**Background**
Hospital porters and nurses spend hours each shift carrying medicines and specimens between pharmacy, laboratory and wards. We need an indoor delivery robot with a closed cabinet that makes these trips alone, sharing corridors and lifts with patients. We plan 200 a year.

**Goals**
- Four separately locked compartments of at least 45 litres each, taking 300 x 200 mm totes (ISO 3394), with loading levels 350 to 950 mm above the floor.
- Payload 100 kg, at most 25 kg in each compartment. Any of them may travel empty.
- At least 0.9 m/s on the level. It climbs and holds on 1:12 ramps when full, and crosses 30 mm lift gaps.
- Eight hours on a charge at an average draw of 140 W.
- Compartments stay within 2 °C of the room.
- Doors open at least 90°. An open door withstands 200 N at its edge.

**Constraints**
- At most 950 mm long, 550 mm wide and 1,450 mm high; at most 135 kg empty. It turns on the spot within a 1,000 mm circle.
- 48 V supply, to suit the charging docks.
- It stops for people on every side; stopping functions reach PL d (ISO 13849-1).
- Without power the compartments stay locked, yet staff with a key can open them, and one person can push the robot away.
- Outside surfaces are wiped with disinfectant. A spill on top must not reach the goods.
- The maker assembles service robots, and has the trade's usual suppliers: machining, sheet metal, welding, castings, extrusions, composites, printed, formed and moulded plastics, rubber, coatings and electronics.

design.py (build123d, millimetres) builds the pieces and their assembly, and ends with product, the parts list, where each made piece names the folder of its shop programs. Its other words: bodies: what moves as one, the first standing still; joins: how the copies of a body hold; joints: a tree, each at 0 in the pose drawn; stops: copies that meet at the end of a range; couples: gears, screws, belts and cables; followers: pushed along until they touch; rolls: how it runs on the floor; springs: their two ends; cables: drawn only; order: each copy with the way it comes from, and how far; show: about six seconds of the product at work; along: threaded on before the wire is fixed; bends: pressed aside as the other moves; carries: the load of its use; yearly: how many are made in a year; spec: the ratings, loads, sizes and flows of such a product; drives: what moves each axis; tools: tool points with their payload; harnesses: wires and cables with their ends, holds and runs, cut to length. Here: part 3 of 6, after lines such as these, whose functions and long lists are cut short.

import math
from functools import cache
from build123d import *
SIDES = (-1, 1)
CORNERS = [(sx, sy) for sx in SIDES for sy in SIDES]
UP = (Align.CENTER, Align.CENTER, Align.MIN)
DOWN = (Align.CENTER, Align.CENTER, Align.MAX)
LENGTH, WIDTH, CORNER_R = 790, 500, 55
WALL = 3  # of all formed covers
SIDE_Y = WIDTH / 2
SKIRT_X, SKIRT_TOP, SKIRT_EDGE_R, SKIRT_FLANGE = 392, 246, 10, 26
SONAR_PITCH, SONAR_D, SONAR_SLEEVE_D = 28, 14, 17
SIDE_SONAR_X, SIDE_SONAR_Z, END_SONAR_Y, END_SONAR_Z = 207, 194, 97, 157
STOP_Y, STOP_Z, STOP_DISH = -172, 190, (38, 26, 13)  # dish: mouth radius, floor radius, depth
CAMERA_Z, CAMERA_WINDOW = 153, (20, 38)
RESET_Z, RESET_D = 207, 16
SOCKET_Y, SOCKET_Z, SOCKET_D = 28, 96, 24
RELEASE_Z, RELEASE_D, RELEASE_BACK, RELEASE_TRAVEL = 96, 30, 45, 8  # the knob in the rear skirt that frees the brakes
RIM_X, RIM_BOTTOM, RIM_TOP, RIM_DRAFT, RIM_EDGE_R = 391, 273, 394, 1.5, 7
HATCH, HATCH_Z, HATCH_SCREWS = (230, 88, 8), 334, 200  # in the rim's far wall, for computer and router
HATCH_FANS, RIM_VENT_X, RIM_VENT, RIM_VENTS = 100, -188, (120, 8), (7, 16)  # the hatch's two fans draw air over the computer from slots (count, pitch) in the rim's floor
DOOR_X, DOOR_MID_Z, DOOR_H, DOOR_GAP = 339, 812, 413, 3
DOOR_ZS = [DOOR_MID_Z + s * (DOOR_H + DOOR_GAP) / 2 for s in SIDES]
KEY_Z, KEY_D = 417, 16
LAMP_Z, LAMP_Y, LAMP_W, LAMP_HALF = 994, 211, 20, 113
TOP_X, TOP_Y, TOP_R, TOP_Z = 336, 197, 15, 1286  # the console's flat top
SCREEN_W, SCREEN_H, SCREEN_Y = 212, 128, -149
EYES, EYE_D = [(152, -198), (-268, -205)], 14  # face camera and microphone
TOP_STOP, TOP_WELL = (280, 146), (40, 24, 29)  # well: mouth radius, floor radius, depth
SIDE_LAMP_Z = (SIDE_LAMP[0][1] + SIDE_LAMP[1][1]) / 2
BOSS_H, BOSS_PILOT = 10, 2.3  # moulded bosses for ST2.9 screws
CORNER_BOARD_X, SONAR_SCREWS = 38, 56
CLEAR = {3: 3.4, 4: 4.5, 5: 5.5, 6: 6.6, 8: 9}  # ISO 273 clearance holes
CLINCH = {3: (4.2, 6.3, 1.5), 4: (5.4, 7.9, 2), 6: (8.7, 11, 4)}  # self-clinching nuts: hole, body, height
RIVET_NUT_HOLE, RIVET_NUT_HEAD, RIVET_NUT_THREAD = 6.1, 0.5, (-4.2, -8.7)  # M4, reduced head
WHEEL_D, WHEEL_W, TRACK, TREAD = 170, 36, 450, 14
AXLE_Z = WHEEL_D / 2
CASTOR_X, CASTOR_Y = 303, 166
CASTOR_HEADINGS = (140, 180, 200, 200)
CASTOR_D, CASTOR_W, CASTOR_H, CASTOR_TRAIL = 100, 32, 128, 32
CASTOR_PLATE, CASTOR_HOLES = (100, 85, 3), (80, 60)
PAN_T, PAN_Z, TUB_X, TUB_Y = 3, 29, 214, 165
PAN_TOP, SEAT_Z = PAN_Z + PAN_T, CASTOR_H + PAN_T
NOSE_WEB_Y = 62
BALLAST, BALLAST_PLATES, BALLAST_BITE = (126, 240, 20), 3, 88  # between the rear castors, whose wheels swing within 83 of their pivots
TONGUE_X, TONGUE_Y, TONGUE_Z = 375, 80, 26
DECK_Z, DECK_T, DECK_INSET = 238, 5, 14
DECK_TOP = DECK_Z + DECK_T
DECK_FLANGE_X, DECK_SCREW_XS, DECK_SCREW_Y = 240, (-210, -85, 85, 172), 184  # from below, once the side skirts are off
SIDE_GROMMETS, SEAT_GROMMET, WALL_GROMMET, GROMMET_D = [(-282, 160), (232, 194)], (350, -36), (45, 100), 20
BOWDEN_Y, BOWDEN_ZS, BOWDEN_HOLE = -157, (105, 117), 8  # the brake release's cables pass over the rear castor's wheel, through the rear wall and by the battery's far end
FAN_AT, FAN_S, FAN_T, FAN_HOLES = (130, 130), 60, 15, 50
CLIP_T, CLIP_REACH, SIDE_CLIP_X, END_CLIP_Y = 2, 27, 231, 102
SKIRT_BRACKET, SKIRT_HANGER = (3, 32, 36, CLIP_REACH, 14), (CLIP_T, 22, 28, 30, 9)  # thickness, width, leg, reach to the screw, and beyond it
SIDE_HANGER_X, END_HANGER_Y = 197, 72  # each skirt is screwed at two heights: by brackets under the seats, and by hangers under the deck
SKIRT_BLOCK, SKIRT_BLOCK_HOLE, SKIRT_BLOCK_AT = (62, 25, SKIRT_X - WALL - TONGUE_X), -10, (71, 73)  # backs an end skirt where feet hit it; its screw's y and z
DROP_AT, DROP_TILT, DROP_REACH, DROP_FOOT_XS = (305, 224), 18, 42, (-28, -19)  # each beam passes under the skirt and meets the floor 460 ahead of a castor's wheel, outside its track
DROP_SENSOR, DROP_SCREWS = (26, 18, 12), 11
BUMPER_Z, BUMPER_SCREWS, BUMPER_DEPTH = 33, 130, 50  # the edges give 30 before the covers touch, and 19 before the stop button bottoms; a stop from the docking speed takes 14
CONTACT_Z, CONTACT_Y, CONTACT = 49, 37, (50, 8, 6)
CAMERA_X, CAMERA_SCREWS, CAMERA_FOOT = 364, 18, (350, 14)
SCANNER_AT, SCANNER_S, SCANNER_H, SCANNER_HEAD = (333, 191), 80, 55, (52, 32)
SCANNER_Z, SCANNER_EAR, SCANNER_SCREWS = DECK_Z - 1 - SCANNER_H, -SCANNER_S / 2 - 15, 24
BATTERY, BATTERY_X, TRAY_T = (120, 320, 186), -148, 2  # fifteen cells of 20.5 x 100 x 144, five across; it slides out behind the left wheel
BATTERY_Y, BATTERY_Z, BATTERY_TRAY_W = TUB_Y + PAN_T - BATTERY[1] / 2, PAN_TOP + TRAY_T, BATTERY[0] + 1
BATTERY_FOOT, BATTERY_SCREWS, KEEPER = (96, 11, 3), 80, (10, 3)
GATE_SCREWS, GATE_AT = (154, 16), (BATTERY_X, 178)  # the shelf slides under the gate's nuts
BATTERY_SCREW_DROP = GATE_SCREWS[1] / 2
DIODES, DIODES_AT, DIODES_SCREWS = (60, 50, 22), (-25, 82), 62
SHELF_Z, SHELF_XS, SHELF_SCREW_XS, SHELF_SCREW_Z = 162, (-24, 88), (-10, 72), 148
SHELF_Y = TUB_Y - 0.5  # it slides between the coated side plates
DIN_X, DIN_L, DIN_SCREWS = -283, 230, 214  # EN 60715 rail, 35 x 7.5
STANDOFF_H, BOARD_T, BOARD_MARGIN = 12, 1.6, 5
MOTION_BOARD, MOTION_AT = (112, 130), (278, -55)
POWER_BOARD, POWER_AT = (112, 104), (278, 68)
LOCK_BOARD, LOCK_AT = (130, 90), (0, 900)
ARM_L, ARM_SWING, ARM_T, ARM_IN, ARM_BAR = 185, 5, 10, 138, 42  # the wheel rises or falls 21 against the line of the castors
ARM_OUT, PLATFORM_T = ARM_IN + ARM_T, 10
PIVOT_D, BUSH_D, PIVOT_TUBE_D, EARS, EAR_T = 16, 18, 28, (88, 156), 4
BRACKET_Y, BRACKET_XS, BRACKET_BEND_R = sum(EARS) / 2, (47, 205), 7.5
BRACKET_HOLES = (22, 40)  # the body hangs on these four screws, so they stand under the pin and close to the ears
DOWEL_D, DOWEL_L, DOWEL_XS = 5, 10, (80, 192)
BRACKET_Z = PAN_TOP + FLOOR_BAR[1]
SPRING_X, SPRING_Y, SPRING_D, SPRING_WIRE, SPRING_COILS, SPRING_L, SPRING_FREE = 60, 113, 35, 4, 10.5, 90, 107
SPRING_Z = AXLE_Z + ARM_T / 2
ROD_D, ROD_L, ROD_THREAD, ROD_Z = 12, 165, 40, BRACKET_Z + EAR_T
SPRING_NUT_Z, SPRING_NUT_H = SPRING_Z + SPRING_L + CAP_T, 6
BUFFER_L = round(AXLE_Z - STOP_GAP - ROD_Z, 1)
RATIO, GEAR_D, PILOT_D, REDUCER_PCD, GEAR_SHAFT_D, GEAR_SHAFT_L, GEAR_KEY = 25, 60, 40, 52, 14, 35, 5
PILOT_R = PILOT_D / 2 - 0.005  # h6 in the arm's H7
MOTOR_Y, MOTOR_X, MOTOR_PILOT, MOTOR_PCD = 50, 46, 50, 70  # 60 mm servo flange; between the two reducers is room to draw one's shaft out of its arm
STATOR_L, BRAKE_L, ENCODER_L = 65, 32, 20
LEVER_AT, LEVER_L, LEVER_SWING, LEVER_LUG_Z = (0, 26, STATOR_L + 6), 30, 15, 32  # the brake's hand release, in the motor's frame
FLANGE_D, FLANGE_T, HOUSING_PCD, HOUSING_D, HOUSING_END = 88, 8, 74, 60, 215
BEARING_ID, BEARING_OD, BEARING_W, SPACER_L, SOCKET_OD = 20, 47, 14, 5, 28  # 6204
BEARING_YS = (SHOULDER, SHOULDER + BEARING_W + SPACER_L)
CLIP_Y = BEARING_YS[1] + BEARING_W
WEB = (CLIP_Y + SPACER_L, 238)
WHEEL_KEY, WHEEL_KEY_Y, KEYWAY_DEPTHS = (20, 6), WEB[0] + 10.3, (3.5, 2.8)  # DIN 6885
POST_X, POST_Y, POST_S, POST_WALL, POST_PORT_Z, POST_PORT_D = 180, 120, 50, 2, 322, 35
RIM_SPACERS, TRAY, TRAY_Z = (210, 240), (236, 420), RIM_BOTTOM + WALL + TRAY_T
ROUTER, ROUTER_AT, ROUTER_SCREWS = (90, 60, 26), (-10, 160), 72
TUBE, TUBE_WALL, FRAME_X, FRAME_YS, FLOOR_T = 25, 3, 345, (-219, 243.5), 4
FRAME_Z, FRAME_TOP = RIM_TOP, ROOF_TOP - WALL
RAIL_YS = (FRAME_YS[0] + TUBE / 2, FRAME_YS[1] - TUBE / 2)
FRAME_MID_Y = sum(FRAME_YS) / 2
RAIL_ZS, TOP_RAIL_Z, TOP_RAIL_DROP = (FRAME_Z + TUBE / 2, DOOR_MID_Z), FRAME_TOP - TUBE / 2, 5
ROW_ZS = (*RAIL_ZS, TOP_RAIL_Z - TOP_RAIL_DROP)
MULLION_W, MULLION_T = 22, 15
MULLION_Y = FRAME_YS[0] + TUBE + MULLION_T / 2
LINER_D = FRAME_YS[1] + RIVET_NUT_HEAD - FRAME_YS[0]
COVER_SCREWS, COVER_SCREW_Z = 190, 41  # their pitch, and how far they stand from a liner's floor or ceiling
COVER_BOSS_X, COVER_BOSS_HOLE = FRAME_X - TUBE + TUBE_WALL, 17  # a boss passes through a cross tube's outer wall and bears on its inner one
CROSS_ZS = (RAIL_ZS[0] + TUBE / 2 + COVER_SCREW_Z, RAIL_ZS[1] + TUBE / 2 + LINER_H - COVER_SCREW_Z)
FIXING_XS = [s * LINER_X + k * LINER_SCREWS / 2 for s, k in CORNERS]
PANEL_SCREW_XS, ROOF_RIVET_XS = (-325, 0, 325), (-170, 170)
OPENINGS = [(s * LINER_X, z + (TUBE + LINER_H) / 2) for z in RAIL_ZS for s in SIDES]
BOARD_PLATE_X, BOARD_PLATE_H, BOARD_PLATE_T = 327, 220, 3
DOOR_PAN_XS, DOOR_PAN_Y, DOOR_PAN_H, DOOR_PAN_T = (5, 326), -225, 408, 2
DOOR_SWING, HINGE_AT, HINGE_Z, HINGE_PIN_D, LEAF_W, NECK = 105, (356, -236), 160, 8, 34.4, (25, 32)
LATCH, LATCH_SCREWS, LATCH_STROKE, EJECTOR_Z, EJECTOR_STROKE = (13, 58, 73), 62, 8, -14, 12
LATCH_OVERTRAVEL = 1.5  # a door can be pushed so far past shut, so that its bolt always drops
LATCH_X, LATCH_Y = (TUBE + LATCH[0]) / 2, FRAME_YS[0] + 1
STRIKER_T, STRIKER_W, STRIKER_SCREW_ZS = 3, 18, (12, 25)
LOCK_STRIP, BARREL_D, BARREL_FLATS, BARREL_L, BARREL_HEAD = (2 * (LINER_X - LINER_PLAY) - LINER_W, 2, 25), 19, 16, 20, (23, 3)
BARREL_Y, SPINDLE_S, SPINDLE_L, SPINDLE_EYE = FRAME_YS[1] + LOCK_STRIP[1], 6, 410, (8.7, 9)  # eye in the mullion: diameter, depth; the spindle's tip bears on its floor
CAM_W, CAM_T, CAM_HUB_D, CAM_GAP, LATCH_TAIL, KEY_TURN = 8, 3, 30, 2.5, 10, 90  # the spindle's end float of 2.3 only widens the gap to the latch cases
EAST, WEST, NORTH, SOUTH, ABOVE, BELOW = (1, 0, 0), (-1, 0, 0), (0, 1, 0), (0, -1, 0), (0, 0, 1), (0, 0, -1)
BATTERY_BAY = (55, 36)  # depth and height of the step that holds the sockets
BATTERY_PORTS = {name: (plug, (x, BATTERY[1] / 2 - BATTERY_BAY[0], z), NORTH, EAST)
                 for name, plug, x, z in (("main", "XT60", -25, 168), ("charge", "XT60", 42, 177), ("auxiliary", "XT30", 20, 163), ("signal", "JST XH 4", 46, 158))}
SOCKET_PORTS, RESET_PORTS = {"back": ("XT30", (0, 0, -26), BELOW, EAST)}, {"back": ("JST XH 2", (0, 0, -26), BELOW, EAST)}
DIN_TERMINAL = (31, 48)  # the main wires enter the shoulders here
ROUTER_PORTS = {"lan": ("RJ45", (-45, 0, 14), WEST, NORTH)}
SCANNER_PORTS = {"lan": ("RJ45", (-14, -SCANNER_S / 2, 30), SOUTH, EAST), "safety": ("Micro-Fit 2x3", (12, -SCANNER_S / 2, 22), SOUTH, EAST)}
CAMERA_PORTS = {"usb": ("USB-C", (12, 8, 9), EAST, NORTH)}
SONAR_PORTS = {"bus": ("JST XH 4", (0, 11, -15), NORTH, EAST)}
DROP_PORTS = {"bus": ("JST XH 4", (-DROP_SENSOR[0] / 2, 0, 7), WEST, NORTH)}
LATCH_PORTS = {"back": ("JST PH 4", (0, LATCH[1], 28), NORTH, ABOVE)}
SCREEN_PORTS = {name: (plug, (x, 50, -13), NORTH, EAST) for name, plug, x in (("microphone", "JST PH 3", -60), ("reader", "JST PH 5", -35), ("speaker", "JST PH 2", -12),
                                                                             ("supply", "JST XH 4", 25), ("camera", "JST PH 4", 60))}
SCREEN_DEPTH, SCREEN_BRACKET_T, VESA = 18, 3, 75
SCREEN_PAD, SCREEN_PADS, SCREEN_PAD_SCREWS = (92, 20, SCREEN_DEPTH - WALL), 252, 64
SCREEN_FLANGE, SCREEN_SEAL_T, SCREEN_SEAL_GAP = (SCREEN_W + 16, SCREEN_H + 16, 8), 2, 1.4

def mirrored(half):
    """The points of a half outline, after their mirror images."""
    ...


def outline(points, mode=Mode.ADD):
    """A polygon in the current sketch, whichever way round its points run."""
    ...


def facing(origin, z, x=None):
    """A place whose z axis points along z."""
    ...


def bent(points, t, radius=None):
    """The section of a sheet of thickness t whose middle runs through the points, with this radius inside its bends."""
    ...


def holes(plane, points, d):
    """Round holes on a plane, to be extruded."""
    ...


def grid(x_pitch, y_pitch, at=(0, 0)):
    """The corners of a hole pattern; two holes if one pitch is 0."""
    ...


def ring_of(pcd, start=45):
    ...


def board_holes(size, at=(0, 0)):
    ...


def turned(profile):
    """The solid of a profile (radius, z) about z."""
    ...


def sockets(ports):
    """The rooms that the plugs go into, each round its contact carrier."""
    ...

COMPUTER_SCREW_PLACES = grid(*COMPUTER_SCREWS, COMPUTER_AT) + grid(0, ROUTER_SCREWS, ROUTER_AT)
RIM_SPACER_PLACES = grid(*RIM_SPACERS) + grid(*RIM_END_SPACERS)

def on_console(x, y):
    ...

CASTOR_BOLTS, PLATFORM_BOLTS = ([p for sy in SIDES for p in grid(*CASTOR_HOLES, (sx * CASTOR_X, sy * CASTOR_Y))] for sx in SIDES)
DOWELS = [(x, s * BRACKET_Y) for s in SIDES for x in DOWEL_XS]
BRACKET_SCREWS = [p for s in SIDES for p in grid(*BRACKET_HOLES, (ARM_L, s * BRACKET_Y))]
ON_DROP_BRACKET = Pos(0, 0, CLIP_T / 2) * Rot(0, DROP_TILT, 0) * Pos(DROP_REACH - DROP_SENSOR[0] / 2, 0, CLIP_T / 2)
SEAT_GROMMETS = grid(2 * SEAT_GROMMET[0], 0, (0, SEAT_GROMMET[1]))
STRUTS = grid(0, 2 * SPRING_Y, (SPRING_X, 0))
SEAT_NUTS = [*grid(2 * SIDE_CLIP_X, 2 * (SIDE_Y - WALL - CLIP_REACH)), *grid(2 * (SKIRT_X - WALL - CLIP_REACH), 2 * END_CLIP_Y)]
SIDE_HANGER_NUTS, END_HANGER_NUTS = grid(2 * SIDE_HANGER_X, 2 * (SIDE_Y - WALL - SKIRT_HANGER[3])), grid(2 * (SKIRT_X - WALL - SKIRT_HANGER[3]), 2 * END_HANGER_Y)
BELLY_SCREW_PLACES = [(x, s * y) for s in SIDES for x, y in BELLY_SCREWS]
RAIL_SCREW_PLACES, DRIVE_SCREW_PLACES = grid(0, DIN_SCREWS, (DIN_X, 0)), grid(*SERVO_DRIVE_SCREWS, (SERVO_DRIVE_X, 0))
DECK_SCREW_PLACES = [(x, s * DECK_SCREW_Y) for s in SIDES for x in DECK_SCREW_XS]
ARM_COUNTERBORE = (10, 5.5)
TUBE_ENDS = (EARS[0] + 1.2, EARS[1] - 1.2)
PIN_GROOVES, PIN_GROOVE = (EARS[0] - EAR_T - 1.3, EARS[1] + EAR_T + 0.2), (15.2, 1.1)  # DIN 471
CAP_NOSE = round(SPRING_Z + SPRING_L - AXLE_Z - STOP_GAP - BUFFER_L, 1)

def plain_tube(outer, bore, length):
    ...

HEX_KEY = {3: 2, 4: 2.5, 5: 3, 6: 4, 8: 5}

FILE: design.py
def socket_screw(d, length, head, key):
    """head: its profile (radius, z), from the shank to the top."""
    top = head[-1][1]
    with BuildPart() as screw:
        add(turned([(0, -length), (0.4 * d, -length), (d / 2, 0.1 * d - length), *head, (0, top)]))
        with BuildSketch(Plane.XY.offset(top)):
            RegularPolygon(key / 2, 6, major_radius=False)
        extrude(amount=-0.4 * d, mode=Mode.SUBTRACT)
    return screw.part


@cache
def cap_screw(d, length):
    r = {4: 3.5, 5: 4.25, 6: 5}[d]
    return socket_screw(d, length, [(d / 2, 0), (r, 0), (r, 0.9 * d), (r - 0.1 * d, d)], d - 1)


@cache
def button_screw(d, length):
    r, h = {3: 2.85, 4: 3.8, 6: 5.25, 8: 7}[d], 0.55 * d
    return socket_screw(d, length, [(d / 2, 0), (r, 0), (r, 0.15 * h), (0.85 * r, 0.55 * h), (0.45 * r, h)], HEX_KEY[d])


def countersunk_screw(d, length):
    return socket_screw(d, length, [(d / 2, -0.62 * d), (1.12 * d, 0)], HEX_KEY[d])


@cache
def tapping_screw():
    with BuildPart() as screw:
        add(turned([(0, -9.5), (0.3, -9.5), (1.45, -7.2), (1.45, 0), (2.75, 0), (2.75, 1.4), (1.8, 2.4), (0, 2.4)]))
        with Locations((0, 0, 2.4)), PolarLocations(0, 2, angular_range=180):
            Box(3, 0.7, 2.6, mode=Mode.SUBTRACT)
    return screw.part


def hexagon(flats, height, bore=0.0):
    with BuildPart() as nut:
        with BuildSketch():
            RegularPolygon(flats / 2, 6, major_radius=False)
            if bore:
                Circle(bore / 2, mode=Mode.SUBTRACT)
        extrude(amount=height)
    return nut.part


def castor_bolt(length):
    with BuildPart() as bolt:
        add(hexagon(13, 5.3))
        Cylinder(4, length, align=DOWN)
    return bolt.part


def make_dowel():
    with BuildPart() as dowel:
        Cylinder((DOWEL_D + 0.012) / 2, DOWEL_L, align=UP)  # m6, tight in the floor bar's reamed hole
        chamfer(dowel.edges().filter_by(GeomType.CIRCLE), 0.5)
    return dowel.part


def make_castor_nut():
    with BuildPart() as nut:
        add(hexagon(13, 6.8, 8))
        add(plain_tube(12, 8, 9.2))
    return nut.part


def clinch_nut(d):
    hole, body, height = CLINCH[d]
    return turned([(d / 2, -0.9), (hole / 2, -0.9), (hole / 2, 0), (body / 2, 0), (body / 2, height), (d / 2, height)])


def make_rivet_nut():
    """As set, with its collar behind the tube's wall."""
    r, (neck, end) = RIVET_NUT_HOLE / 2, RIVET_NUT_THREAD
    return turned([(2.35, RIVET_NUT_HEAD), (3.45, RIVET_NUT_HEAD), (3.45, 0), (r, 0), (r, -TUBE_WALL), (r + 1, -TUBE_WALL), (r + 1, neck), (2.95, neck), (2.95, end), (2, end), (2, neck), (2.35, neck)])


def make_insert():
    return turned([(2, 0), (2.5, 0), (2.5, -8), (2, -8)])


def make_standoff():
    with BuildPart() as standoff:
        add(hexagon(5.5, STANDOFF_H))
        Cylinder(1.5, 6, align=DOWN)
        with Locations((0, 0, STANDOFF_H)):
            Hole(1.5, 6)
    return standoff.part


@cache
def blind_rivet(grip):
    return turned([(0, 0.5), (1.2, 0.5), (1.2, 1.7), (2.7, 1.4), (4.2, 0.6), (4.2, 0), (2, 0), (2, -grip), (2.9, -grip - 0.1), (2.9, -grip - 1.6), (2.1, -grip - 4), (0, -grip - 5)])


def circlip(groove, width, lug, gap, t):
    """Sprung against its groove's floor; width and lug reach inward if they are negative."""
    r = groove / 2 - math.copysign(0.1, width)
    with BuildPart() as clip:
        with BuildSketch():
            Circle(max(r, r + width))
            Circle(min(r, r + width), mode=Mode.SUBTRACT)
            Rectangle(gap + abs(lug), groove, align=(Align.CENTER, Align.MAX), mode=Mode.SUBTRACT)
            across = (gap + abs(lug)) / 2
            with Locations(*grid(2 * across, 0, (0, -math.sqrt((r + 0.52 * lug) ** 2 - across ** 2)))):
                Circle(abs(lug) / 2)
                Circle(abs(lug) / 5, mode=Mode.SUBTRACT)
        extrude(amount=t)
    return clip.part


def make_wheel_key():
    with BuildPart() as key:
        with BuildSketch(Plane.YZ):
            SlotOverall(*WHEEL_KEY, rotation=90)
        extrude(amount=WHEEL_KEY[1])
    return key.part


def make_pivot_bush():
    return turned([(PIVOT_D / 2, -16), (BUSH_D / 2 - 0.2, -16), (BUSH_D / 2, -15.4), (BUSH_D / 2, 0), (12, 0), (12, 1), (PIVOT_D / 2 + 0.6, 1), (PIVOT_D / 2, 0.4)])


def grommet(hole, bore, panel, overlap=2.5):
    r, b, lip = hole / 2, bore / 2, hole / 2 + overlap
    return turned([(b + 0.6, 2), (lip - 0.8, 2), (lip, 0), (r, 0), (r, -panel), (lip, -panel), (lip - 0.8, -panel - 2), (b + 0.6, -panel - 2), (b, -panel - 1), (b, 1)])


MOUNT_H = 5


def make_tie_mount():
    with BuildPart() as mount:
        Box(19, 19, 1.5, align=UP)
        Box(10, 6, MOUNT_H, align=UP)
        with Locations((0, 0, 1.5)):
            Box(5.5, 6, 2, align=UP, mode=Mode.SUBTRACT)
    return mount.part


# ---------------------------------------------------------------- bought: castor
CASTOR_AXLE = Location((-CASTOR_TRAIL, 0, CASTOR_D / 2 - CASTOR_H), (90, 0, 0))
FORK_GAP, FORK_T, FORK_TOP, RACE_D = 44, 2.5, -13, 64


def make_castor_plate():
    with BuildPart() as plate:
        with BuildSketch():
            RectangleRounded(*CASTOR_PLATE[:2], 7.5)
            with GridLocations(*CASTOR_HOLES, 2, 2):
                Circle(CLEAR[8] / 2, mode=Mode.SUBTRACT)
        extrude(amount=-CASTOR_PLATE[2])
        under = FORK_TOP - FORK_T - 0.2
        add(turned([(0, -2), (23, -2), (29.5, -7.9), (6, -7.9), (6, under), (9, under), (6, under - 3), (0, under - 3)]))  # upper race and king pin
    return plate.part


def make_castor_fork():
    with BuildPart() as fork:
        leg = (FORK_GAP + FORK_T) / 2
        extrude(Plane.YZ * bent(mirrored([(leg, FORK_TOP - FORK_T / 2), (leg, -CASTOR_H)]), FORK_T, 4), amount=CASTOR_D, both=True)
        x, _, z = CASTOR_AXLE.position
        with BuildSketch(Plane.XZ):
            outline([(RACE_D / 2, FORK_TOP), (-RACE_D / 2, FORK_TOP), (x - 12.4, z + 3.5), (x + 8.9, z - 9.3), (RACE_D / 2, FORK_TOP - 10)])
            with Locations((x, z)):
                Circle(13)
        extrude(amount=CASTOR_D, both=True, mode=Mode.INTERSECT)
        with Locations((0, 0, FORK_TOP)):
            Cone(RACE_D / 2, 29.5, 5, align=UP)
            Cylinder(6.1, 20, mode=Mode.SUBTRACT)
        with Locations(CASTOR_AXLE):
            Cylinder(5, FORK_GAP + 21)
        for turn in (0, 180):
            add(CASTOR_AXLE * Rot(turn, 0, 0) * Pos(0, 0, FORK_GAP / 2 + FORK_T) * hexagon(16, 6.5))
    return fork.part


def make_castor_wheel():
    half = [(5.1, FORK_GAP / 2 - 0.2), (11, FORK_GAP / 2 - 0.2), (11, 6.5), (33, 6.5), (33, 15), (38, 15), (38, CASTOR_W / 2), (CASTOR_D / 2, CASTOR_W / 2)]
    with BuildPart() as wheel:
        add(turned(half + [(r, -z) for r, z in reversed(half)]))
        fillet(wheel.edges().filter_by(GeomType.CIRCLE).group_by(SortBy.RADIUS)[-1], 5)
    return wheel.part


# ---------------------------------------------------------------- bought: reducer and motor
ON_MOTOR = facing((MOTOR_X, 0, MOTOR_Y), EAST)  # the motor's flange, in the reducer's frame

def make_reducer_case():
    with BuildPart() as case:
        with Locations((0, 0, MOTOR_Y)):
            Box(GEAR_D + 2, GEAR_D + 2, GEAR_D + 2)
            chamfer(case.edges(), 3)
            Cylinder(GEAR_D / 2, ARM_IN - MOTOR_Y, align=UP)
            Cylinder(PILOT_R, ARM_IN + 3 - MOTOR_Y, align=UP)
        with BuildSketch(ON_MOTOR):
            RectangleRounded(GEAR_D, GEAR_D, 4)
        extrude(amount=-20)
        add(turned([(0, MOTOR_Y + 4), (14, MOTOR_Y + 4), (14, MOTOR_Y + 12.2), (22, MOTOR_Y + 12.2), (22, ARM_IN - 16), (8.55, ARM_IN - 16), (8.55, ARM_OUT), (0, ARM_OUT)]), mode=Mode.SUBTRACT)
        add(ON_MOTOR * turned([(0, 0), (MOTOR_PILOT / 2, 0), (MOTOR_PILOT / 2, -3.5), (10, -3.5), (10, -4.9), (12.05, -4.9), (12.05, -34.1), (6, -40.1), (0, -40.1)]), mode=Mode.SUBTRACT)
        extrude(holes(Plane.XY.offset(ARM_IN), ring_of(REDUCER_PCD, 0), 5), amount=-10, mode=Mode.SUBTRACT)
        extrude(holes(Plane(ON_MOTOR), ring_of(MOTOR_PCD), 4), amount=-10, mode=Mode.SUBTRACT)
    return case.part


def make_reducer_output():
    end, r = ARM_IN + GEAR_SHAFT_L, GEAR_SHAFT_D / 2 - 0.01
    with BuildPart() as output:
        add(turned([(0, MOTOR_Y + 6.3), (6, MOTOR_Y + 6.3), (12, MOTOR_Y + 12.3), (21, MOTOR_Y + 12.3), (21, ARM_IN - 16.1), (8.5, ARM_IN - 16.1), (8.5, ARM_IN + 4), (r, ARM_IN + 4), (r, end - 0.6), (r - 0.6, end), (0, end)]))
        with BuildSketch(Plane.YZ), Locations((0, end - 12)):
            SlotOverall(20, GEAR_KEY - 0.02, rotation=90)
        extrude(amount=r + 2)
    return output.part


def make_reducer_input():
    with BuildPart() as hub:
        add(turned([(GEAR_SHAFT_D / 2, -5), (12, -5), (12, -34), (6, -40), (0, -40), (0, -31), (GEAR_SHAFT_D / 2, -31)]))
        Box(GEAR_SHAFT_D / 2 + 2.3, GEAR_KEY, 31, align=(Align.MIN, Align.CENTER, Align.MAX), mode=Mode.SUBTRACT)
    return hub.part


def motor_section():
    with BuildSketch() as section:
        Rectangle(GEAR_D, GEAR_D)
        with GridLocations(GEAR_D, GEAR_D, 2, 2):
            RectangleRounded(20, 20, 5, mode=Mode.SUBTRACT)
    return section.sketch


def make_motor_stator():
    with BuildPart() as stator:
        with BuildSketch():
            RectangleRounded(GEAR_D, GEAR_D, 4)
            with Locations(*ring_of(MOTOR_PCD)):
                Circle(CLEAR[4] / 2, mode=Mode.SUBTRACT)
        extrude(amount=7)
        extrude(motor_section(), amount=STATOR_L)
        Cylinder(MOTOR_PILOT / 2 - 0.02, 3, align=DOWN)
        add(turned([(0, -3), (7.05, -3), (7.05, 10), (15.5, 10), (15.5, STATOR_L - 8), (5.05, STATOR_L - 8), (5.05, STATOR_L), (0, STATOR_L)]), mode=Mode.SUBTRACT)
    return stator.part


def make_motor_rotor():
    r, tail = GEAR_SHAFT_D / 2 - 0.01, STATOR_L + BRAKE_L + 10
    with BuildPart() as rotor:
        add(turned([(0, -30), (r, -30), (r, 10.1), (15, 10.1), (15, STATOR_L - 8.1), (5, STATOR_L - 8.1), (5, tail), (0, tail)]))
        with BuildSketch(Plane.YZ), Locations((0, -18)):
            SlotOverall(20, GEAR_KEY - 0.02, rotation=90)
        extrude(amount=r + 2)
        for z, radius, thick in ((STATOR_L + 6, 20, 3), (tail - 3, 15, 1)):  # brake disc and code disc
            with Locations((0, 0, z)):
                Cylinder(radius, thick)
    return rotor.part


MOTOR_GLAND, ENCODER_GLAND = (0, 36, STATOR_L + 18), (0, 32, STATOR_L + BRAKE_L + 11)


def make_motor_brake():
    with BuildPart() as brake:
        extrude(Pos(0, 0, STATOR_L) * motor_section(), amount=BRAKE_L)
        with Locations(facing(MOTOR_GLAND, NORTH)):
            Cylinder(6, 8, align=DOWN)
        with Locations((0, 0, STATOR_L + 6)):
            Cylinder(21, 3.4, mode=Mode.SUBTRACT)
            Cylinder(6, 2 * BRAKE_L, mode=Mode.SUBTRACT)
        extrude(Plane.YZ * bent([(GEAR_D / 2 + 1.5, STATOR_L + 2), (GEAR_D / 2 + 1.5, LEVER_LUG_Z + 1.5), (LEVER_AT[1] + LEVER_L + 6, LEVER_LUG_Z + 1.5)], 3), amount=7, both=True)  # lug for the Bowden cable
        extrude(holes(Plane.XY.offset(LEVER_LUG_Z), [(0, LEVER_AT[1] + LEVER_L)], 2.5), amount=3, mode=Mode.SUBTRACT)
        with Locations(facing(LEVER_AT, EAST)):
            Box(8, 6, 10.2, mode=Mode.SUBTRACT)
            Cylinder(1.55, 20.2, mode=Mode.SUBTRACT)
    return brake.part


def make_brake_lever():
    """Lifts the brake's armature against its springs, which also bring it back."""
    with BuildPart() as lever, Locations(facing(LEVER_AT, EAST)):
        Box(LEVER_L + 4, 3, 10, align=(Align.MIN, Align.CENTER, Align.CENTER))
        Cylinder(2.5, 10)
        Cylinder(1.5, 20)
    return lever.part


def make_motor_encoder():
    with BuildPart() as encoder:
        with Locations((0, 0, STATOR_L + BRAKE_L)):
            Cylinder(27, ENCODER_L, align=UP)
            fillet(encoder.edges().sort_by(Axis.Z)[-1], 3)
            Cylinder(17, 13, align=UP, mode=Mode.SUBTRACT)
        with Locations(facing(ENCODER_GLAND, NORTH)):
            Cylinder(4.5, 8, align=DOWN)
    return encoder.part


# ---------------------------------------------------------------- bought: supply, switchgear and computers
BATTERY_TAPS = [facing((s * BATTERY_SCREWS / 2, BATTERY[1] / 2, GATE_AT[1] - BATTERY_SCREW_DROP - BATTERY_Z), NORTH) for s in SIDES]


def make_battery():
    with BuildPart() as battery:
        Box(*BATTERY, align=UP)
        fillet(battery.edges().filter_by(Axis.Z), 6)
        chamfer(battery.edges().group_by(Axis.Z)[0], 2.5)
        with Locations((0, BATTERY[1] / 2, BATTERY[2])):
            Box(BATTERY[0], 2 * BATTERY_BAY[0], 2 * BATTERY_BAY[1], mode=Mode.SUBTRACT)
        with BuildSketch(Plane.YZ), Locations((BATTERY[1] / 2, 60)):  # grip
            outline([(0, 0), (0, 24), (-3, 24), (-3, 36), (-16, 36), (-16, 0)])
        extrude(amount=45, both=True, mode=Mode.SUBTRACT)
        with BuildSketch(), Locations((0, -BATTERY[1] / 2)):
            RectangleRounded(BATTERY_FOOT[0], 2 * BATTERY_FOOT[1], 6)
        extrude(amount=BATTERY_FOOT[2])
        with Locations(*BATTERY_TAPS):
            Hole(3, 10)
        add(sockets(BATTERY_PORTS), mode=Mode.SUBTRACT)
    return battery.part


def finned_case(size, screws, screw_d, ports):
    with BuildPart() as case:
        Box(*size, align=UP)
        fillet(case.edges().filter_by(Axis.Z), 3)
        with Locations((0, 0, size[2])), GridLocations(0, 10, 1, size[1] // 10 - 1):
            Box(size[0], 6, size[2] // 7, align=DOWN, mode=Mode.SUBTRACT)
        with BuildSketch():
            RectangleRounded(screws[0] + 16, screws[1] + 12, 3)
            with Locations(*grid(*screws)):
                Circle(CLEAR[screw_d] / 2, mode=Mode.SUBTRACT)
        extrude(amount=2)
        add(sockets(ports), mode=Mode.SUBTRACT)
    return case.part


def make_router():
    with BuildPart() as router:
        add(finned_case(ROUTER, (0, ROUTER_SCREWS), 3, ROUTER_PORTS))
        with Locations((8, 0, ROUTER[2] - 5)), GridLocations(56, 44, 2, 2):  # aerials
            Cone(5, 3.5, 72, align=UP)
    return router.part


def make_din_rail():
    with BuildPart() as rail:
        extrude(Plane.XZ * bent(mirrored([(13, 0.5), (13, 7), (17.5, 7)]), 1, 0.5), amount=DIN_L / 2, both=True)
        with GridLocations(0, DIN_SCREWS, 1, 2):
            Hole(CLEAR[4] / 2)
    return rail.part


def rail_module(width, ports=None, terminals=True):
    """A DIN 43880 case, with a spring catch under each lip of the rail."""
    x, shoulder = DIN_TERMINAL
    with BuildPart() as module:
        with BuildSketch(Plane.XZ):
            outline(mirrored([(16.2, 7.5), (16.2, 22), (17.6, 22), (17.6, 6.45), (17, 6.45), (17.8, 4), (19, 4), (19, 22), (20.5, 22), (20.5, 4), (40, 4), (40, shoulder), (22, shoulder), (22, 66)]))
        extrude(amount=width / 2, both=True)
        if terminals:
            extrude(holes(Plane.XY.offset(shoulder), grid(2 * x, 0), 5.5), amount=-10, mode=Mode.SUBTRACT)
        if ports:
            add(sockets(ports), mode=Mode.SUBTRACT)
        else:
            with Locations(Location((6, 0, 67), (0, 25, 0))):  # toggle
                Box(5, width - 6, 14)
    return module.part


FAN_LEAD = (0, FAN_S / 2, 4)


def make_fan():
    with BuildPart() as fan:
        with BuildSketch():
            RectangleRounded(FAN_S, FAN_S, 4)
            Circle(FAN_S / 2 - 1.5, mode=Mode.SUBTRACT)
            with GridLocations(FAN_HOLES, FAN_HOLES, 2, 2):
                Circle(1.75, mode=Mode.SUBTRACT)
        extrude(amount=FAN_T)
        Cylinder(14.5, FAN_T - 0.5, align=UP)
        with PolarLocations(21.5, 3, 90):
            Box(16, 3.5, 2.4, align=UP)
        with Locations((0, 0, 8.5)), PolarLocations(19.5, 7):
            Box(14, 15, 1, rotation=(38, 0, 0))
        with BuildSketch(Plane.XY.offset(FAN_T)):  # finger guard
            for radius in (24, 18, 12):
                Circle(radius)
                Circle(radius - 1.5, mode=Mode.SUBTRACT)
            for turn in (0, 90):
                Rectangle(FAN_S, 2, rotation=turn)
        extrude(amount=1.5)
    return fan.part


# ---------------------------------------------------------------- bought: sensors
def make_scanner():
    with BuildPart() as scanner:
        Box(SCANNER_S, SCANNER_S, SCANNER_H, align=UP)
        fillet(scanner.edges().filter_by(Axis.Z), 8)
        with Locations((0, 0, SCANNER_H)):
            Cone(SCANNER_HEAD[0] / 2, SCANNER_HEAD[0] / 2 - 2, SCANNER_HEAD[1], align=UP)
        fillet(scanner.edges().sort_by(Axis.Z)[-1], 3)
        extrude(holes(Plane.XY, grid(0, SCANNER_SCREWS), 4), amount=8, mode=Mode.SUBTRACT)
        add(sockets(SCANNER_PORTS), mode=Mode.SUBTRACT)
    return scanner.part


def make_sonar():
    with BuildPart() as sonar:
        with BuildSketch(Plane.XY.offset(-BOSS_H)):
            RectangleRounded(SONAR_SCREWS + 8, 22, 3)
            with GridLocations(SONAR_SCREWS, 0, 2, 1):
                Circle(1.6, mode=Mode.SUBTRACT)
        extrude(amount=-2)
        with Locations((0, 0, -BOSS_H)):
            Box(44, 22, 10, align=DOWN)
            with GridLocations(SONAR_PITCH, 0, 2, 1):
                Cylinder(SONAR_D / 2, BOSS_H + WALL - 0.5, align=UP)
        add(sockets(SONAR_PORTS), mode=Mode.SUBTRACT)
    return sonar.part


def make_drop_sensor():
    """It looks along x."""
    length, _, height = DROP_SENSOR
    with BuildPart() as sensor:
        Box(*DROP_SENSOR, align=UP)
        with Locations(facing((length / 2, 0, height / 2), EAST)):
            Cylinder(4, 2, align=UP)
        with GridLocations(0, DROP_SCREWS, 1, 2):
            Hole(CLEAR[3] / 2)
        add(sockets(DROP_PORTS), mode=Mode.SUBTRACT)
    return sensor.part


def make_depth_camera():
    (w, h), depth = CAMERA_WINDOW, SKIRT_X - WALL - 1 - CAMERA_X
    with BuildPart() as camera:
        Box(w + 4, h + 2, depth, align=UP)
        fillet(camera.edges().filter_by(Axis.Z), 3)
        with BuildSketch(Plane.XY.offset(depth)):
            RectangleRounded(w - 1.5, h - 1.5, 7.5)
            with GridLocations(0, 11, 1, 3):
                Circle(3.5, mode=Mode.SUBTRACT)
        extrude(amount=3)
        extrude(holes(Plane.XY, grid(0, CAMERA_SCREWS), 3), amount=5, mode=Mode.SUBTRACT)
        add(sockets(CAMERA_PORTS), mode=Mode.SUBTRACT)
    return camera.part


def make_bumper_strip():
    with BuildPart() as strip:
        Box(2 * TONGUE_Y, 14, BUMPER_DEPTH, align=UP)
        fillet(strip.edges().filter_by(Axis.X).group_by(Axis.Z)[-1], 6)
        extrude(holes(Plane.XY, grid(BUMPER_SCREWS, 0), 4), amount=7, mode=Mode.SUBTRACT)
        Cylinder(2.5, PAN_T + 2, align=DOWN)
    return strip.part


# ---------------------------------------------------------------- bought: buttons, socket and console units
STOP_TRAVEL, STOP_RISE, STOP_DEEP, STOP_BLOCK = 5, 32, 47, (10, 38)


def make_stop_body():
    return turned([(0, -13), (11, -13), (11, 0), (14.75, 0), (14.75, 10), (13.75, 11), (9.15, 11), (9.15, 5.2), (0, 5.2)])


def make_stop_head():
    with BuildPart() as head:
        add(turned([(0, 10.2), (9, 10.2), (9, 17), (19, 17), (20, 18), (20, STOP_RISE), (0, STOP_RISE)]))
        fillet(head.edges().sort_by(Axis.Z)[-1], 9.5)
    return head.part


def make_stop_contacts():
    w, long = STOP_BLOCK
    with BuildPart() as contacts:
        with Locations((0, 0, -13)):
            Box(29.5, 29.5, 6, align=DOWN)
        with Locations((0, 0, -STOP_DEEP)), GridLocations(w, 0, 2, 1):
            Box(w - 0.3, long, STOP_DEEP - 19, align=UP)
        with Locations((0, 0, 8 - STOP_DEEP)), GridLocations(w, long, 2, 2):
            Box(4.5, 12, 4.5, mode=Mode.SUBTRACT)
    return contacts.part


def make_reset_button():
    with BuildPart() as button:
        add(turned([(0, -26), (7, -26), (7, -15), (RESET_D / 2, -15), (RESET_D / 2, 0), (9, 0), (9, 1.2), (8.2, 2), (6.2, 2), (6.2, 1), (6, 1), (6, 2.3), (0, 2.3)]))
        add(sockets(RESET_PORTS), mode=Mode.SUBTRACT)
    return button.part


RELEASE_COLLAR, RELEASE_PLUNGER, RELEASE_HEAD = 3, 32, (12, SKIRT_X - TONGUE_X)  # the head ends flush with the skirt


def make_release_body():
    r, thread_r = RELEASE_D / 2, RESET_D / 2
    return turned([(0, -RELEASE_BACK), (7, -RELEASE_BACK), (7, -15), (thread_r, -15), (thread_r, 0), (r, 0), (r, RELEASE_COLLAR - 1), (r - 1, RELEASE_COLLAR), (4.05, RELEASE_COLLAR),
                   (4.05, RELEASE_TRAVEL - 28), (5.6, RELEASE_TRAVEL - 28), (5.6, -RELEASE_PLUNGER), (0, -RELEASE_PLUNGER)])


def make_release_knob():
    with BuildPart() as knob:
        add(turned([(0, -RELEASE_PLUNGER), (5.5, -RELEASE_PLUNGER), (5.5, -28), (4, -28), (4, RELEASE_HEAD[0]), *[(RELEASE_D / 2, z) for z in RELEASE_HEAD], (0, RELEASE_HEAD[1])]))
        fillet(knob.edges().filter_by(GeomType.CIRCLE).group_by(SortBy.RADIUS)[-1], 2)
    return knob.part


def make_key_switch():
    with BuildPart() as switch:
        add(turned([(0, -26), (7, -26), (7, -15), (KEY_D / 2, -15), (KEY_D / 2, 0.05), (11, 0.05), (11, 2), (9, 4), (0, 4)]))
        with Locations((0, 0, 4)):
            Box(2, 9, 12, mode=Mode.SUBTRACT)
    return switch.part


def make_charging_socket():
    with BuildPart() as socket:
        add(turned([(0, -26), (SOCKET_D / 2, -26), (SOCKET_D / 2, 0), (18, 0), (18, 3), (15, 7), (8, 7), (8, 3), (0, 3)]))
        add(sockets(SOCKET_PORTS), mode=Mode.SUBTRACT)
    return socket.part


def make_touch_computer():
    with BuildPart() as screen:
        with BuildSketch():
            RectangleRounded(SCREEN_W, SCREEN_H, 4)
        extrude(amount=-7)
        with BuildSketch(Plane.XY.offset(-WALL - SCREEN_SEAL_GAP)):
            RectangleRounded(*SCREEN_FLANGE)
        extrude(amount=-2.6)
        Box(150, 100, SCREEN_DEPTH, align=DOWN)
        extrude(holes(Plane.XY.offset(-SCREEN_DEPTH), grid(VESA, VESA), 4), amount=8, mode=Mode.SUBTRACT)
        add(sockets(SCREEN_PORTS), mode=Mode.SUBTRACT)
    return screen.part


def console_eye():
    """A barrel that is bonded into the console by its collar."""
    r = EYE_D / 2 - 0.1
    return turned([(0, -11), (9, -11), (9, -WALL - 0.3), (r, -WALL - 0.3), (r, 0.5), (r - 1, 1.2), (3, 1.2), (2.5, 0.4), (0, 0.4)])


def make_speaker():
    return turned([(0, -4), (7, -4), (17, -1), (17, 0), (20, 0), (20, -3), (11, -8), (11, -15), (0, -15)])


def make_card_reader():
    with BuildPart() as reader:
        Box(42, 62, 8, align=DOWN)
        fillet(reader.edges().filter_by(Axis.Z), 4)
    return reader.part


# ---------------------------------------------------------------- bought: latch, about its mouth
LATCH_SCREW_Y = RAIL_YS[0] - LATCH_Y


def make_latch_case():
    with BuildPart() as case:
        Box(*LATCH, align=(Align.CENTER, Align.MIN, Align.CENTER))
        fillet(case.edges().filter_by(Axis.X), 3)
        Box(LATCH[0], 46, 5, mode=Mode.SUBTRACT)
        with Locations((0, 12, -5)):
            Box(5.2, 8.2, 24 + LATCH_STROKE, align=UP, mode=Mode.SUBTRACT)
        with Locations((0, 12, CAM_W / 2 - 0.2)):
            Box(5.2, LATCH[1], 4.4 + LATCH_STROKE, align=(Align.CENTER, Align.MIN, Align.MIN), mode=Mode.SUBTRACT)
        bore = 12 + EJECTOR_STROKE + LATCH_OVERTRAVEL
        add(facing((0, 0, EJECTOR_Z), NORTH) * turned([(0, 0), (2.1, 0), (2.1, 8), (3.6, 8), (3.6, bore), (0, bore)]), mode=Mode.SUBTRACT)
        extrude(holes(Plane.YZ, grid(0, LATCH_SCREWS, (LATCH_SCREW_Y, 0)), CLEAR[4]), amount=LATCH[0], both=True, mode=Mode.SUBTRACT)
        add(sockets(LATCH_PORTS), mode=Mode.SUBTRACT)
    return case.part


def make_latch_bolt():
    """Its tail stands out of the case's back, for the release by key."""
    tail, low = LATCH[1] + LATCH_TAIL, CAM_W / 2
    with BuildPart() as bolt:
        with BuildSketch(Plane.YZ):
            outline([(16, -5), (15, -5), (8, 2.5), (8, 19), (16, 19), (16, low + 4), (tail, low + 4), (tail, low), (16, low)])
        extrude(amount=2.5, both=True)
    return bolt.part


def make_latch_ejector():
    tip = DOOR_PAN_Y - LATCH_Y
    return turned([(0, tip), (1.4, tip), (2, tip + 0.6), (2, 8 + EJECTOR_STROKE), (3.5, 8 + EJECTOR_STROKE), (3.5, 12 + EJECTOR_STROKE), (0, 12 + EJECTOR_STROKE)])


def make_lock_barrel():
    with BuildPart() as barrel:
        Cylinder(BARREL_D / 2, BARREL_L, align=DOWN)
        Box(BARREL_D, BARREL_FLATS, BARREL_L, align=DOWN, mode=Mode.INTERSECT)
        Cylinder(BARREL_HEAD[0] / 2, BARREL_HEAD[1], align=UP)
        chamfer(barrel.edges().group_by(Axis.Z)[-1], 1)
        with Locations((0, 0, BARREL_HEAD[1])):
            CounterBoreHole(6.55, 7.55, 1.6)
    return barrel.part


def make_lock_plug():
    """Its head and its collar keep it in the barrel."""
    face, collar = BARREL_HEAD[1], -BARREL_L - 0.2
    with BuildPart() as plug:
        add(turned([(0, face), (7.5, face), (7.5, face - 1.5), (6.5, face - 1.5), (6.5, collar), (7.5, collar), (7.5, collar - 10), (0, collar - 10)]))
        with Locations((0, 0, face)):
            Box(2.3, 7.8, 16, align=DOWN, mode=Mode.SUBTRACT)
        with Locations((0, 0, collar - 10)):
            Box(SPINDLE_S + 0.1, SPINDLE_S + 0.1, 9, align=UP, mode=Mode.SUBTRACT)
    return plug.part


# ---------------------------------------------------------------- where the copies stand; pairs run right (-y), then left
def at_height(points, z, way=ABOVE):
    return [facing((x, y, z), way) for x, y in points]


def on_each(places, *local):
    return [place * offset for place in places for offset in local]


HERE, ABOUT, OVER = Location(), Rot(0, 0, 180), Rot(180, 0, 0)
BOTH = [HERE, ABOUT]
CASTORS = at_height([(sx * CASTOR_X, sy * CASTOR_Y) for sx, sy in CORNERS], CASTOR_H)
FORKS = [place * Rot(0, 0, heading) for place, heading in zip(CASTORS, CASTOR_HEADINGS)]
DRIVES = [facing((0, 0, AXLE_Z), (0, s, 0)) for s in SIDES]
PIVOTS = on_each(DRIVES, Pos(ARM_L, 0, 0))
MOTORS = [facing((MOTOR_X, s * MOTOR_Y, AXLE_Z), EAST) for s in SIDES]
FANS = [facing((FAN_AT[0], s * (TUB_Y + PAN_T), FAN_AT[1]), (0, s, 0), (-s, 0, 0)) for s in SIDES]
SCANNERS = on_each(BOTH, Pos(*SCANNER_AT, SCANNER_Z))
BUMPERS = on_each(BOTH, facing((TONGUE_X, 0, BUMPER_Z), EAST))
ON_BLOCK = facing((TONGUE_X, 0, CONTACT_Z), EAST)
ON_DIODES, ON_RELEASE = facing((TUB_X - PAN_T, *DIODES_AT), WEST), facing((-TONGUE_X, 0, RELEASE_Z), WEST)
DROP_BRACKETS = [facing((sx * DROP_AT[0], sy * DROP_AT[1], SEAT_Z), ABOVE, (sx, 0, 0)) for sx, sy in CORNERS]
DROPS = on_each(DROP_BRACKETS, ON_DROP_BRACKET)
ON_CAMERA = facing((CAMERA_X, 0, CAMERA_Z), EAST)
ON_BOARD_PLATE = facing((BOARD_PLATE_X, *LOCK_AT), EAST)
STANDOFFS = at_height(board_holes(MOTION_BOARD, MOTION_AT) + board_holes(POWER_BOARD, POWER_AT), SEAT_Z) + on_each([ON_BOARD_PLATE], *at_height(board_holes(LOCK_BOARD), 0))
SONARS = on_each(BOTH, *[facing((s * SIDE_SONAR_X, WALL - SIDE_Y, SIDE_SONAR_Z), SOUTH) for s in SIDES]) + on_each(BOTH, *[facing((SKIRT_X - WALL, s * END_SONAR_Y, END_SONAR_Z), EAST) for s in SIDES])
SKIRT_CLIPS = (on_each(BOTH, *[facing((s * SIDE_CLIP_X, WALL - SIDE_Y, CASTOR_H - SKIRT_BRACKET[0] / 2), ABOVE, SOUTH) for s in SIDES])
               + on_each(BOTH, *[facing((SKIRT_X - WALL, s * END_CLIP_Y, CASTOR_H - SKIRT_BRACKET[0] / 2), BELOW) for s in SIDES]))
HANGERS = (on_each(BOTH, *[facing((s * SIDE_HANGER_X, WALL - SIDE_Y, DECK_Z - CLIP_T / 2), BELOW, SOUTH) for s in SIDES])
           + on_each(BOTH, *[facing((SKIRT_X - WALL, s * END_HANGER_Y, DECK_Z - CLIP_T / 2), BELOW) for s in SIDES]))
SKIRT_INSERTS = on_each(BOTH, *[facing((TONGUE_X, y, z), WEST, (0, y, 0)) for y, z in mirrored([SKIRT_BLOCK_AT])])
SIDE_LENSES = on_each(BOTH, facing((0, WALL - SIDE_Y, SIDE_LAMP_Z), SOUTH))
LAMP_CORNERS = CORNERS[::-1]
LAMPS = on_each(SIDE_LENSES, Pos(0, 0, -BOSS_H - BOARD_T)) + [facing((sx * (LENGTH / 2 - CORNER_R + CORNER_BOARD_X - BOARD_T), sy * LAMP_Y, LAMP_Z), (sx, 0, 0), ABOVE) for sx, sy in LAMP_CORNERS]
STOPS = [facing((SKIRT_X - STOP_DISH[2], STOP_Y, STOP_Z), EAST, BELOW), Pos(*TOP_STOP, TOP_Z - TOP_WELL[2]) * Rot(0, 0, 90)]
ON_RESET, ON_SOCKET, ON_KEY = facing((SKIRT_X, 0, RESET_Z), EAST), facing((SKIRT_X, SOCKET_Y, SOCKET_Z), EAST), facing((LENGTH / 2, 0, KEY_Z), EAST)
BEHIND = Pos(0, 0, -WALL) * OVER
POSTS = grid(2 * POST_X, 2 * POST_Y)
DOOR_SIDES = [(s, z) for z in DOOR_ZS for s in SIDES]
DOORS = [Pos(0, 0, z) * Rot(0, 90 - 90 * s, 0) for s, z in DOOR_SIDES]
HINGES = on_each(DOORS, *[Pos(*HINGE_AT, s * HINGE_Z) for s in SIDES])
LATCHES = on_each(DOORS, Pos(LATCH_X, LATCH_Y, 0))
CARRIERS = [Pos(0, RAIL_YS[0], z) for z in DOOR_ZS]
LINERS = [Pos(x, FRAME_YS[0] + LINER_D / 2, z) for x, z in OPENINGS]
LINER_NUTS = [facing((x, FRAME_YS[1], z), NORTH) for z in RAIL_ZS for x in FIXING_XS]
COVER_BOSSES = [facing((s * COVER_BOSS_X, FRAME_MID_Y + k * COVER_SCREWS / 2, z), (s, 0, 0)) for s in (1, -1) for k in SIDES for z in CROSS_ZS]
ON_GATE = facing((GATE_AT[0], TUB_Y + PAN_T, GATE_AT[1]), NORTH)
ON_PANEL = facing((0, SIDE_Y, 0), NORTH, WEST)
BARRELS = [facing((0, BARREL_Y, z), NORTH) for z in DOOR_ZS]
ON_HATCH = facing((0, SIDE_Y - (RIM_TOP - HATCH_Z) * math.tan(math.radians(RIM_DRAFT)), HATCH_Z), tuple(Vector(NORTH).rotate(Axis.X, -RIM_DRAFT)))
HATCH_SCREW_PLACES = [ON_HATCH * turn * Pos(HATCH_SCREWS / 2, 0, 0) for turn in BOTH]
VENT_FANS = [ON_HATCH * turn * Pos(HATCH_FANS / 2, 0, 0) * BEHIND * Rot(0, 0, 90) for turn in BOTH]
PANEL_SCREWS = on_each([ON_PANEL], *[Pos(x, z) for x in PANEL_SCREW_XS for z in ROW_ZS])
ON_SCREEN = on_console(0, SCREEN_Y)
ON_PADS = [ON_SCREEN * facing((x, y, -SCREEN_DEPTH), BELOW, NORTH) for x, y in grid(SCREEN_PADS, 0)]
UNDER_TOP = TOP_Z - WALL - 0.1

NUTS = {  # self-clinching nuts by thread: the copy that they are pressed into, and their places
    3: [("Electronics tray-1", at_height(COMPUTER_SCREW_PLACES, TRAY_Z - TRAY_T, BELOW)), ("Board plate-1", on_each([ON_BOARD_PLATE], *at_height(board_holes(LOCK_BOARD), -BOARD_PLATE_T, BELOW)))],
    4: [("Chassis pan-1", at_height(SEAT_NUTS, SEAT_Z) + at_height(RAIL_SCREW_PLACES, CASTOR_H, BELOW) + at_height(BELLY_SCREW_PLACES, PAN_TOP)),
        ("Deck-1", at_height(SIDE_HANGER_NUTS + END_HANGER_NUTS, DECK_TOP)),
        ("Drive shelf-1", at_height(DRIVE_SCREW_PLACES, SHELF_Z - TRAY_T, BELOW) + [facing((x, s * (SHELF_Y - TRAY_T), SHELF_SCREW_Z), (0, -s, 0)) for s in SIDES for x in SHELF_SCREW_XS]),
        *[(f"Door pan-{k + 1}", [door * facing((LATCH_X, DOOR_PAN_Y - DOOR_PAN_T, z), SOUTH) for z in STRIKER_SCREW_ZS]) for k, door in enumerate(DOORS)],
        *[(f"Hatch tab-{k + 1}", [place * Pos(0, 0, -WALL - CLIP_T) * OVER]) for k, place in enumerate(HATCH_SCREW_PLACES)]],
    6: [("Left side plate-1", on_each([ON_GATE], *at_height(grid(*GATE_SCREWS), -PAN_T, BELOW))),
        ("Deck-1", at_height(RIM_SPACER_PLACES, DECK_Z, BELOW) + at_height(DECK_SCREW_PLACES, DECK_TOP)),
        *[(f"Pivot bracket-{k + 1}", at_height(grid(*BRACKET_HOLES, (ARM_L, s * BRACKET_Y)), ROD_Z)) for k, s in enumerate(SIDES)]],
}

LOFT_Z, MULLION_BACK = TOP_RAIL_Z - 2, MULLION_Y + MULLION_T / 2
MOUNTS = {  # adhesive tie mounts: the copy that carries each, and its place, with x along the bundle
    "charge seat": ("Chassis pan-1", facing((275, 40, CASTOR_H), BELOW)),
    "left seat": ("Chassis pan-1", facing((-340, 112, SEAT_Z), ABOVE, SOUTH)),
    "right seat": ("Chassis pan-1", facing((-340, -112, SEAT_Z), ABOVE, NORTH)),
    "trunk deck": ("Deck-1", facing((200, -62, DECK_Z), BELOW, SOUTH)),
    "computer deck": ("Deck-1", facing((172, -72, DECK_Z), BELOW, SOUTH)),
    "scanner deck": ("Deck-1", facing((255, 105, DECK_Z), BELOW, WEST)),
    "rear scanner deck": ("Deck-1", facing((-255, -105, DECK_Z), BELOW, EAST)),
    "camera deck": ("Deck-1", facing((290, 70, DECK_Z), BELOW, WEST)),
    "field front": ("Deck-1", facing((270, 25, DECK_Z), BELOW, WEST)),
    "field middle": ("Deck-1", facing((130, -15, DECK_Z), BELOW, WEST)),
    "field drive": ("Deck-1", facing((0, -64, DECK_Z), BELOW, WEST)),
    "field battery": ("Deck-1", facing((-105, -74, DECK_Z), BELOW, WEST)),
    "field rear": ("Deck-1", facing((-195, -74, DECK_Z), BELOW, WEST)),

    "window front": ("Left side plate-1", facing((-110, DECK_SCREW_Y, DECK_Z - PAN_T), BELOW, WEST)),
    "window rear": ("Left side plate-1", facing((-165, DECK_SCREW_Y, DECK_Z - PAN_T), BELOW, WEST)),
    "trunk floor": ("Cabinet floor-1", facing((290, -100, FRAME_Z - FLOOR_T), BELOW, EAST)),
    "trunk tube": ("Cross tube-1", facing((FRAME_X, -40, CROSS_ZS[0]), EAST, ABOVE)),
    "trunk plate": ("Board plate-1", facing((BOARD_PLATE_X, -30, 803), EAST, ABOVE)),
    "key tube": ("Cross tube-1", facing((FRAME_X, 50, CROSS_ZS[0]), EAST, ABOVE)),
    "key plate": ("Board plate-1", facing((BOARD_PLATE_X, 40, 803), EAST, ABOVE)),
    "latch plate": ("Board plate-1", facing((BOARD_PLATE_X, -50, 997), EAST, ABOVE)),
    "latch tube": ("Cross tube-2", facing((FRAME_X, -140, CROSS_ZS[1]), EAST, ABOVE)),
    "latch rail": ("Top rail-1", facing((255, RAIL_YS[0] + TUBE / 2, LOFT_Z), NORTH, WEST)),
    "latch loft": ("Top rail-1", facing((165, RAIL_YS[0] + TUBE / 2, LOFT_Z), NORTH, WEST)),
    "latch middle": ("Top rail-1", facing((75, RAIL_YS[0] + TUBE / 2, LOFT_Z), NORTH, WEST)),
    "upper latches": ("Mullion-1", facing((0, MULLION_BACK, DOOR_ZS[1] + 80), NORTH, BELOW)),
    "between latches": ("Mullion-1", facing((0, MULLION_BACK, DOOR_MID_Z + 80), NORTH, BELOW)),
    "lower latches": ("Mullion-1", facing((0, MULLION_BACK, DOOR_ZS[0] + 80), NORTH, BELOW)),
    "lamp plate": ("Board plate-1", facing((BOARD_PLATE_X, 50, 997), EAST, ABOVE)),
    "lamp right": ("Board plate-1", facing((BOARD_PLATE_X, -130, 997), EAST, SOUTH)),
    "lamp tube": ("Cross tube-2", facing((FRAME_X, 170, CROSS_ZS[1]), EAST, ABOVE)),
    "lamp front rail": ("Far top rail-1", facing((200, RAIL_YS[1] - TUBE / 2, LOFT_Z), SOUTH, WEST)),
    "lamp middle rail": ("Far top rail-1", facing((0, RAIL_YS[1] - TUBE / 2, LOFT_Z), SOUTH, WEST)),
    "lamp rear rail": ("Far top rail-1", facing((-200, RAIL_YS[1] - TUBE / 2, LOFT_Z), SOUTH, WEST)),
    "lamp rear left": ("Cross tube-4", facing((-FRAME_X, 170, CROSS_ZS[1]), WEST, BELOW)),
    "lamp rear right": ("Cross tube-4", facing((-FRAME_X, -140, CROSS_ZS[1]), WEST, SOUTH)),
    "console plate": ("Board plate-1", facing((BOARD_PLATE_X, 5, 997), EAST, ABOVE)),
    "console tube": ("Cross tube-2", facing((FRAME_X, 30, CROSS_ZS[1]), EAST, ABOVE)),
    "console roof": ("Roof-1", facing((170, 30, FRAME_TOP), BELOW, WEST)),
}

PLACES = {
    **{f"Clinch nut M{d}": [place for _, places in hosts for place in places] for d, hosts in NUTS.items()},
    "Nose web": at_height(grid(0, 2 * NOSE_WEB_Y), 0),
    "Ballast plate": [Pos(0, 0, TONGUE_Z + k * BALLAST[2]) for k in range(BALLAST_PLATES)],
    "Grommet": [*[facing((x, s * (TUB_Y + PAN_T), z), (0, s, 0)) for x, z in SIDE_GROMMETS for s in SIDES], *at_height(SEAT_GROMMETS, SEAT_Z), facing((TUB_X, *WALL_GROMMET), EAST)],
    "Bowden grommet": [facing((-TUB_X, BOWDEN_Y, z), WEST) for z in BOWDEN_ZS],
    "Castor plate": CASTORS,
    "Castor fork": FORKS,
    "Castor wheel": on_each(FORKS, CASTOR_AXLE),
    "Castor bolt": at_height(CASTOR_BOLTS, CASTOR_H - CASTOR_PLATE[2], BELOW),
    "Castor nut": at_height(CASTOR_BOLTS, SEAT_Z),
    "Castor platform": CASTORS[2:],
    "Platform bolt": at_height(PLATFORM_BOLTS, CASTOR_H - CASTOR_PLATE[2], BELOW),
    "Bracket dowel": at_height(DOWELS, PAN_TOP),
    "Pivot bracket": at_height(grid(0, 2 * BRACKET_Y), BRACKET_Z),
    "Bracket screw": at_height(BRACKET_SCREWS, PAN_Z, BELOW),
    "Pivot tube": PIVOTS,
    "Spring lug": [Pos(x, y, AXLE_Z) * turn for (x, y), turn in zip(STRUTS, (ABOUT, HERE))],
    "Pivot bush": on_each(PIVOTS, Pos(0, 0, TUBE_ENDS[0]) * OVER, Pos(0, 0, TUBE_ENDS[1])),
    "Pivot pin": PIVOTS,
    "Pin circlip": on_each(PIVOTS, *[Pos(0, 0, z + 0.05) for z in PIN_GROOVES]),
    "Guide rod": at_height(STRUTS, ROD_Z),
    "Rod screw": at_height(STRUTS, PAN_Z, BELOW),
    "Travel stop": on_each(at_height(STRUTS, 0), Pos(0, 0, ROD_Z), Pos(0, 0, SPRING_Z + SPRING_L - CAP_NOSE - BUFFER_L)),
    "Suspension spring": at_height(STRUTS, SPRING_Z),
    "Spring cap": at_height(STRUTS, SPRING_Z + SPRING_L),
    "Spring nut": on_each(at_height(STRUTS, SPRING_NUT_Z), HERE, Pos(0, 0, SPRING_NUT_H)),
    "Reducer case": DRIVES,
    "Reducer output": DRIVES,
    "Reducer input": MOTORS,
    "Reducer screw": on_each(DRIVES, *at_height(ring_of(REDUCER_PCD, 0), ARM_OUT - ARM_COUNTERBORE[1])),
    "Motor stator": MOTORS,
    "Motor rotor": MOTORS,
    "Motor brake": MOTORS,
    "Brake lever": MOTORS,
    "Motor encoder": MOTORS,
    "Motor screw": on_each(MOTORS, *at_height(ring_of(MOTOR_PCD), 7)),
    "Bearing housing": DRIVES,
    "Housing screw": on_each(DRIVES, *at_height(ring_of(HOUSING_PCD), ARM_OUT + FLANGE_T)),
    "Bearing outer ring": on_each(DRIVES, *[Pos(0, 0, y) for y in BEARING_YS]),
    "Bearing inner ring": on_each(DRIVES, *[Pos(0, 0, y) for y in BEARING_YS]),
    "Bearing spacer": on_each(DRIVES, *[Pos(0, 0, y + BEARING_W) for y in BEARING_YS]),
    "Bore circlip": on_each(DRIVES, Pos(0, 0, CLIP_Y + 0.05)),
    "Wheel shaft": DRIVES,
    "Wheel key": on_each(DRIVES, Pos(BEARING_ID / 2 - KEYWAY_DEPTHS[0], 0, WHEEL_KEY_Y)),
    "Wheel hub": DRIVES,
    "Tyre": on_each(DRIVES, Pos(0, 0, TRACK / 2)),
    "Wheel washer": on_each(DRIVES, Pos(0, 0, WEB[1])),
    "Wheel screw": on_each(DRIVES, Pos(0, 0, WEB[1] + 2)),
    "Battery": [Pos(BATTERY_X, BATTERY_Y, BATTERY_Z)],
    "Battery screw": on_each([ON_GATE], *at_height(grid(BATTERY_SCREWS, 0, (0, BATTERY_SCREW_DROP)), PAN_T)),
    "Gate screw": on_each([ON_GATE], *at_height(grid(*GATE_SCREWS), PAN_T)),
    "Shelf screw": [facing((x, s * (TUB_Y + PAN_T), SHELF_SCREW_Z), (0, s, 0)) for s in SIDES for x in SHELF_SCREW_XS],
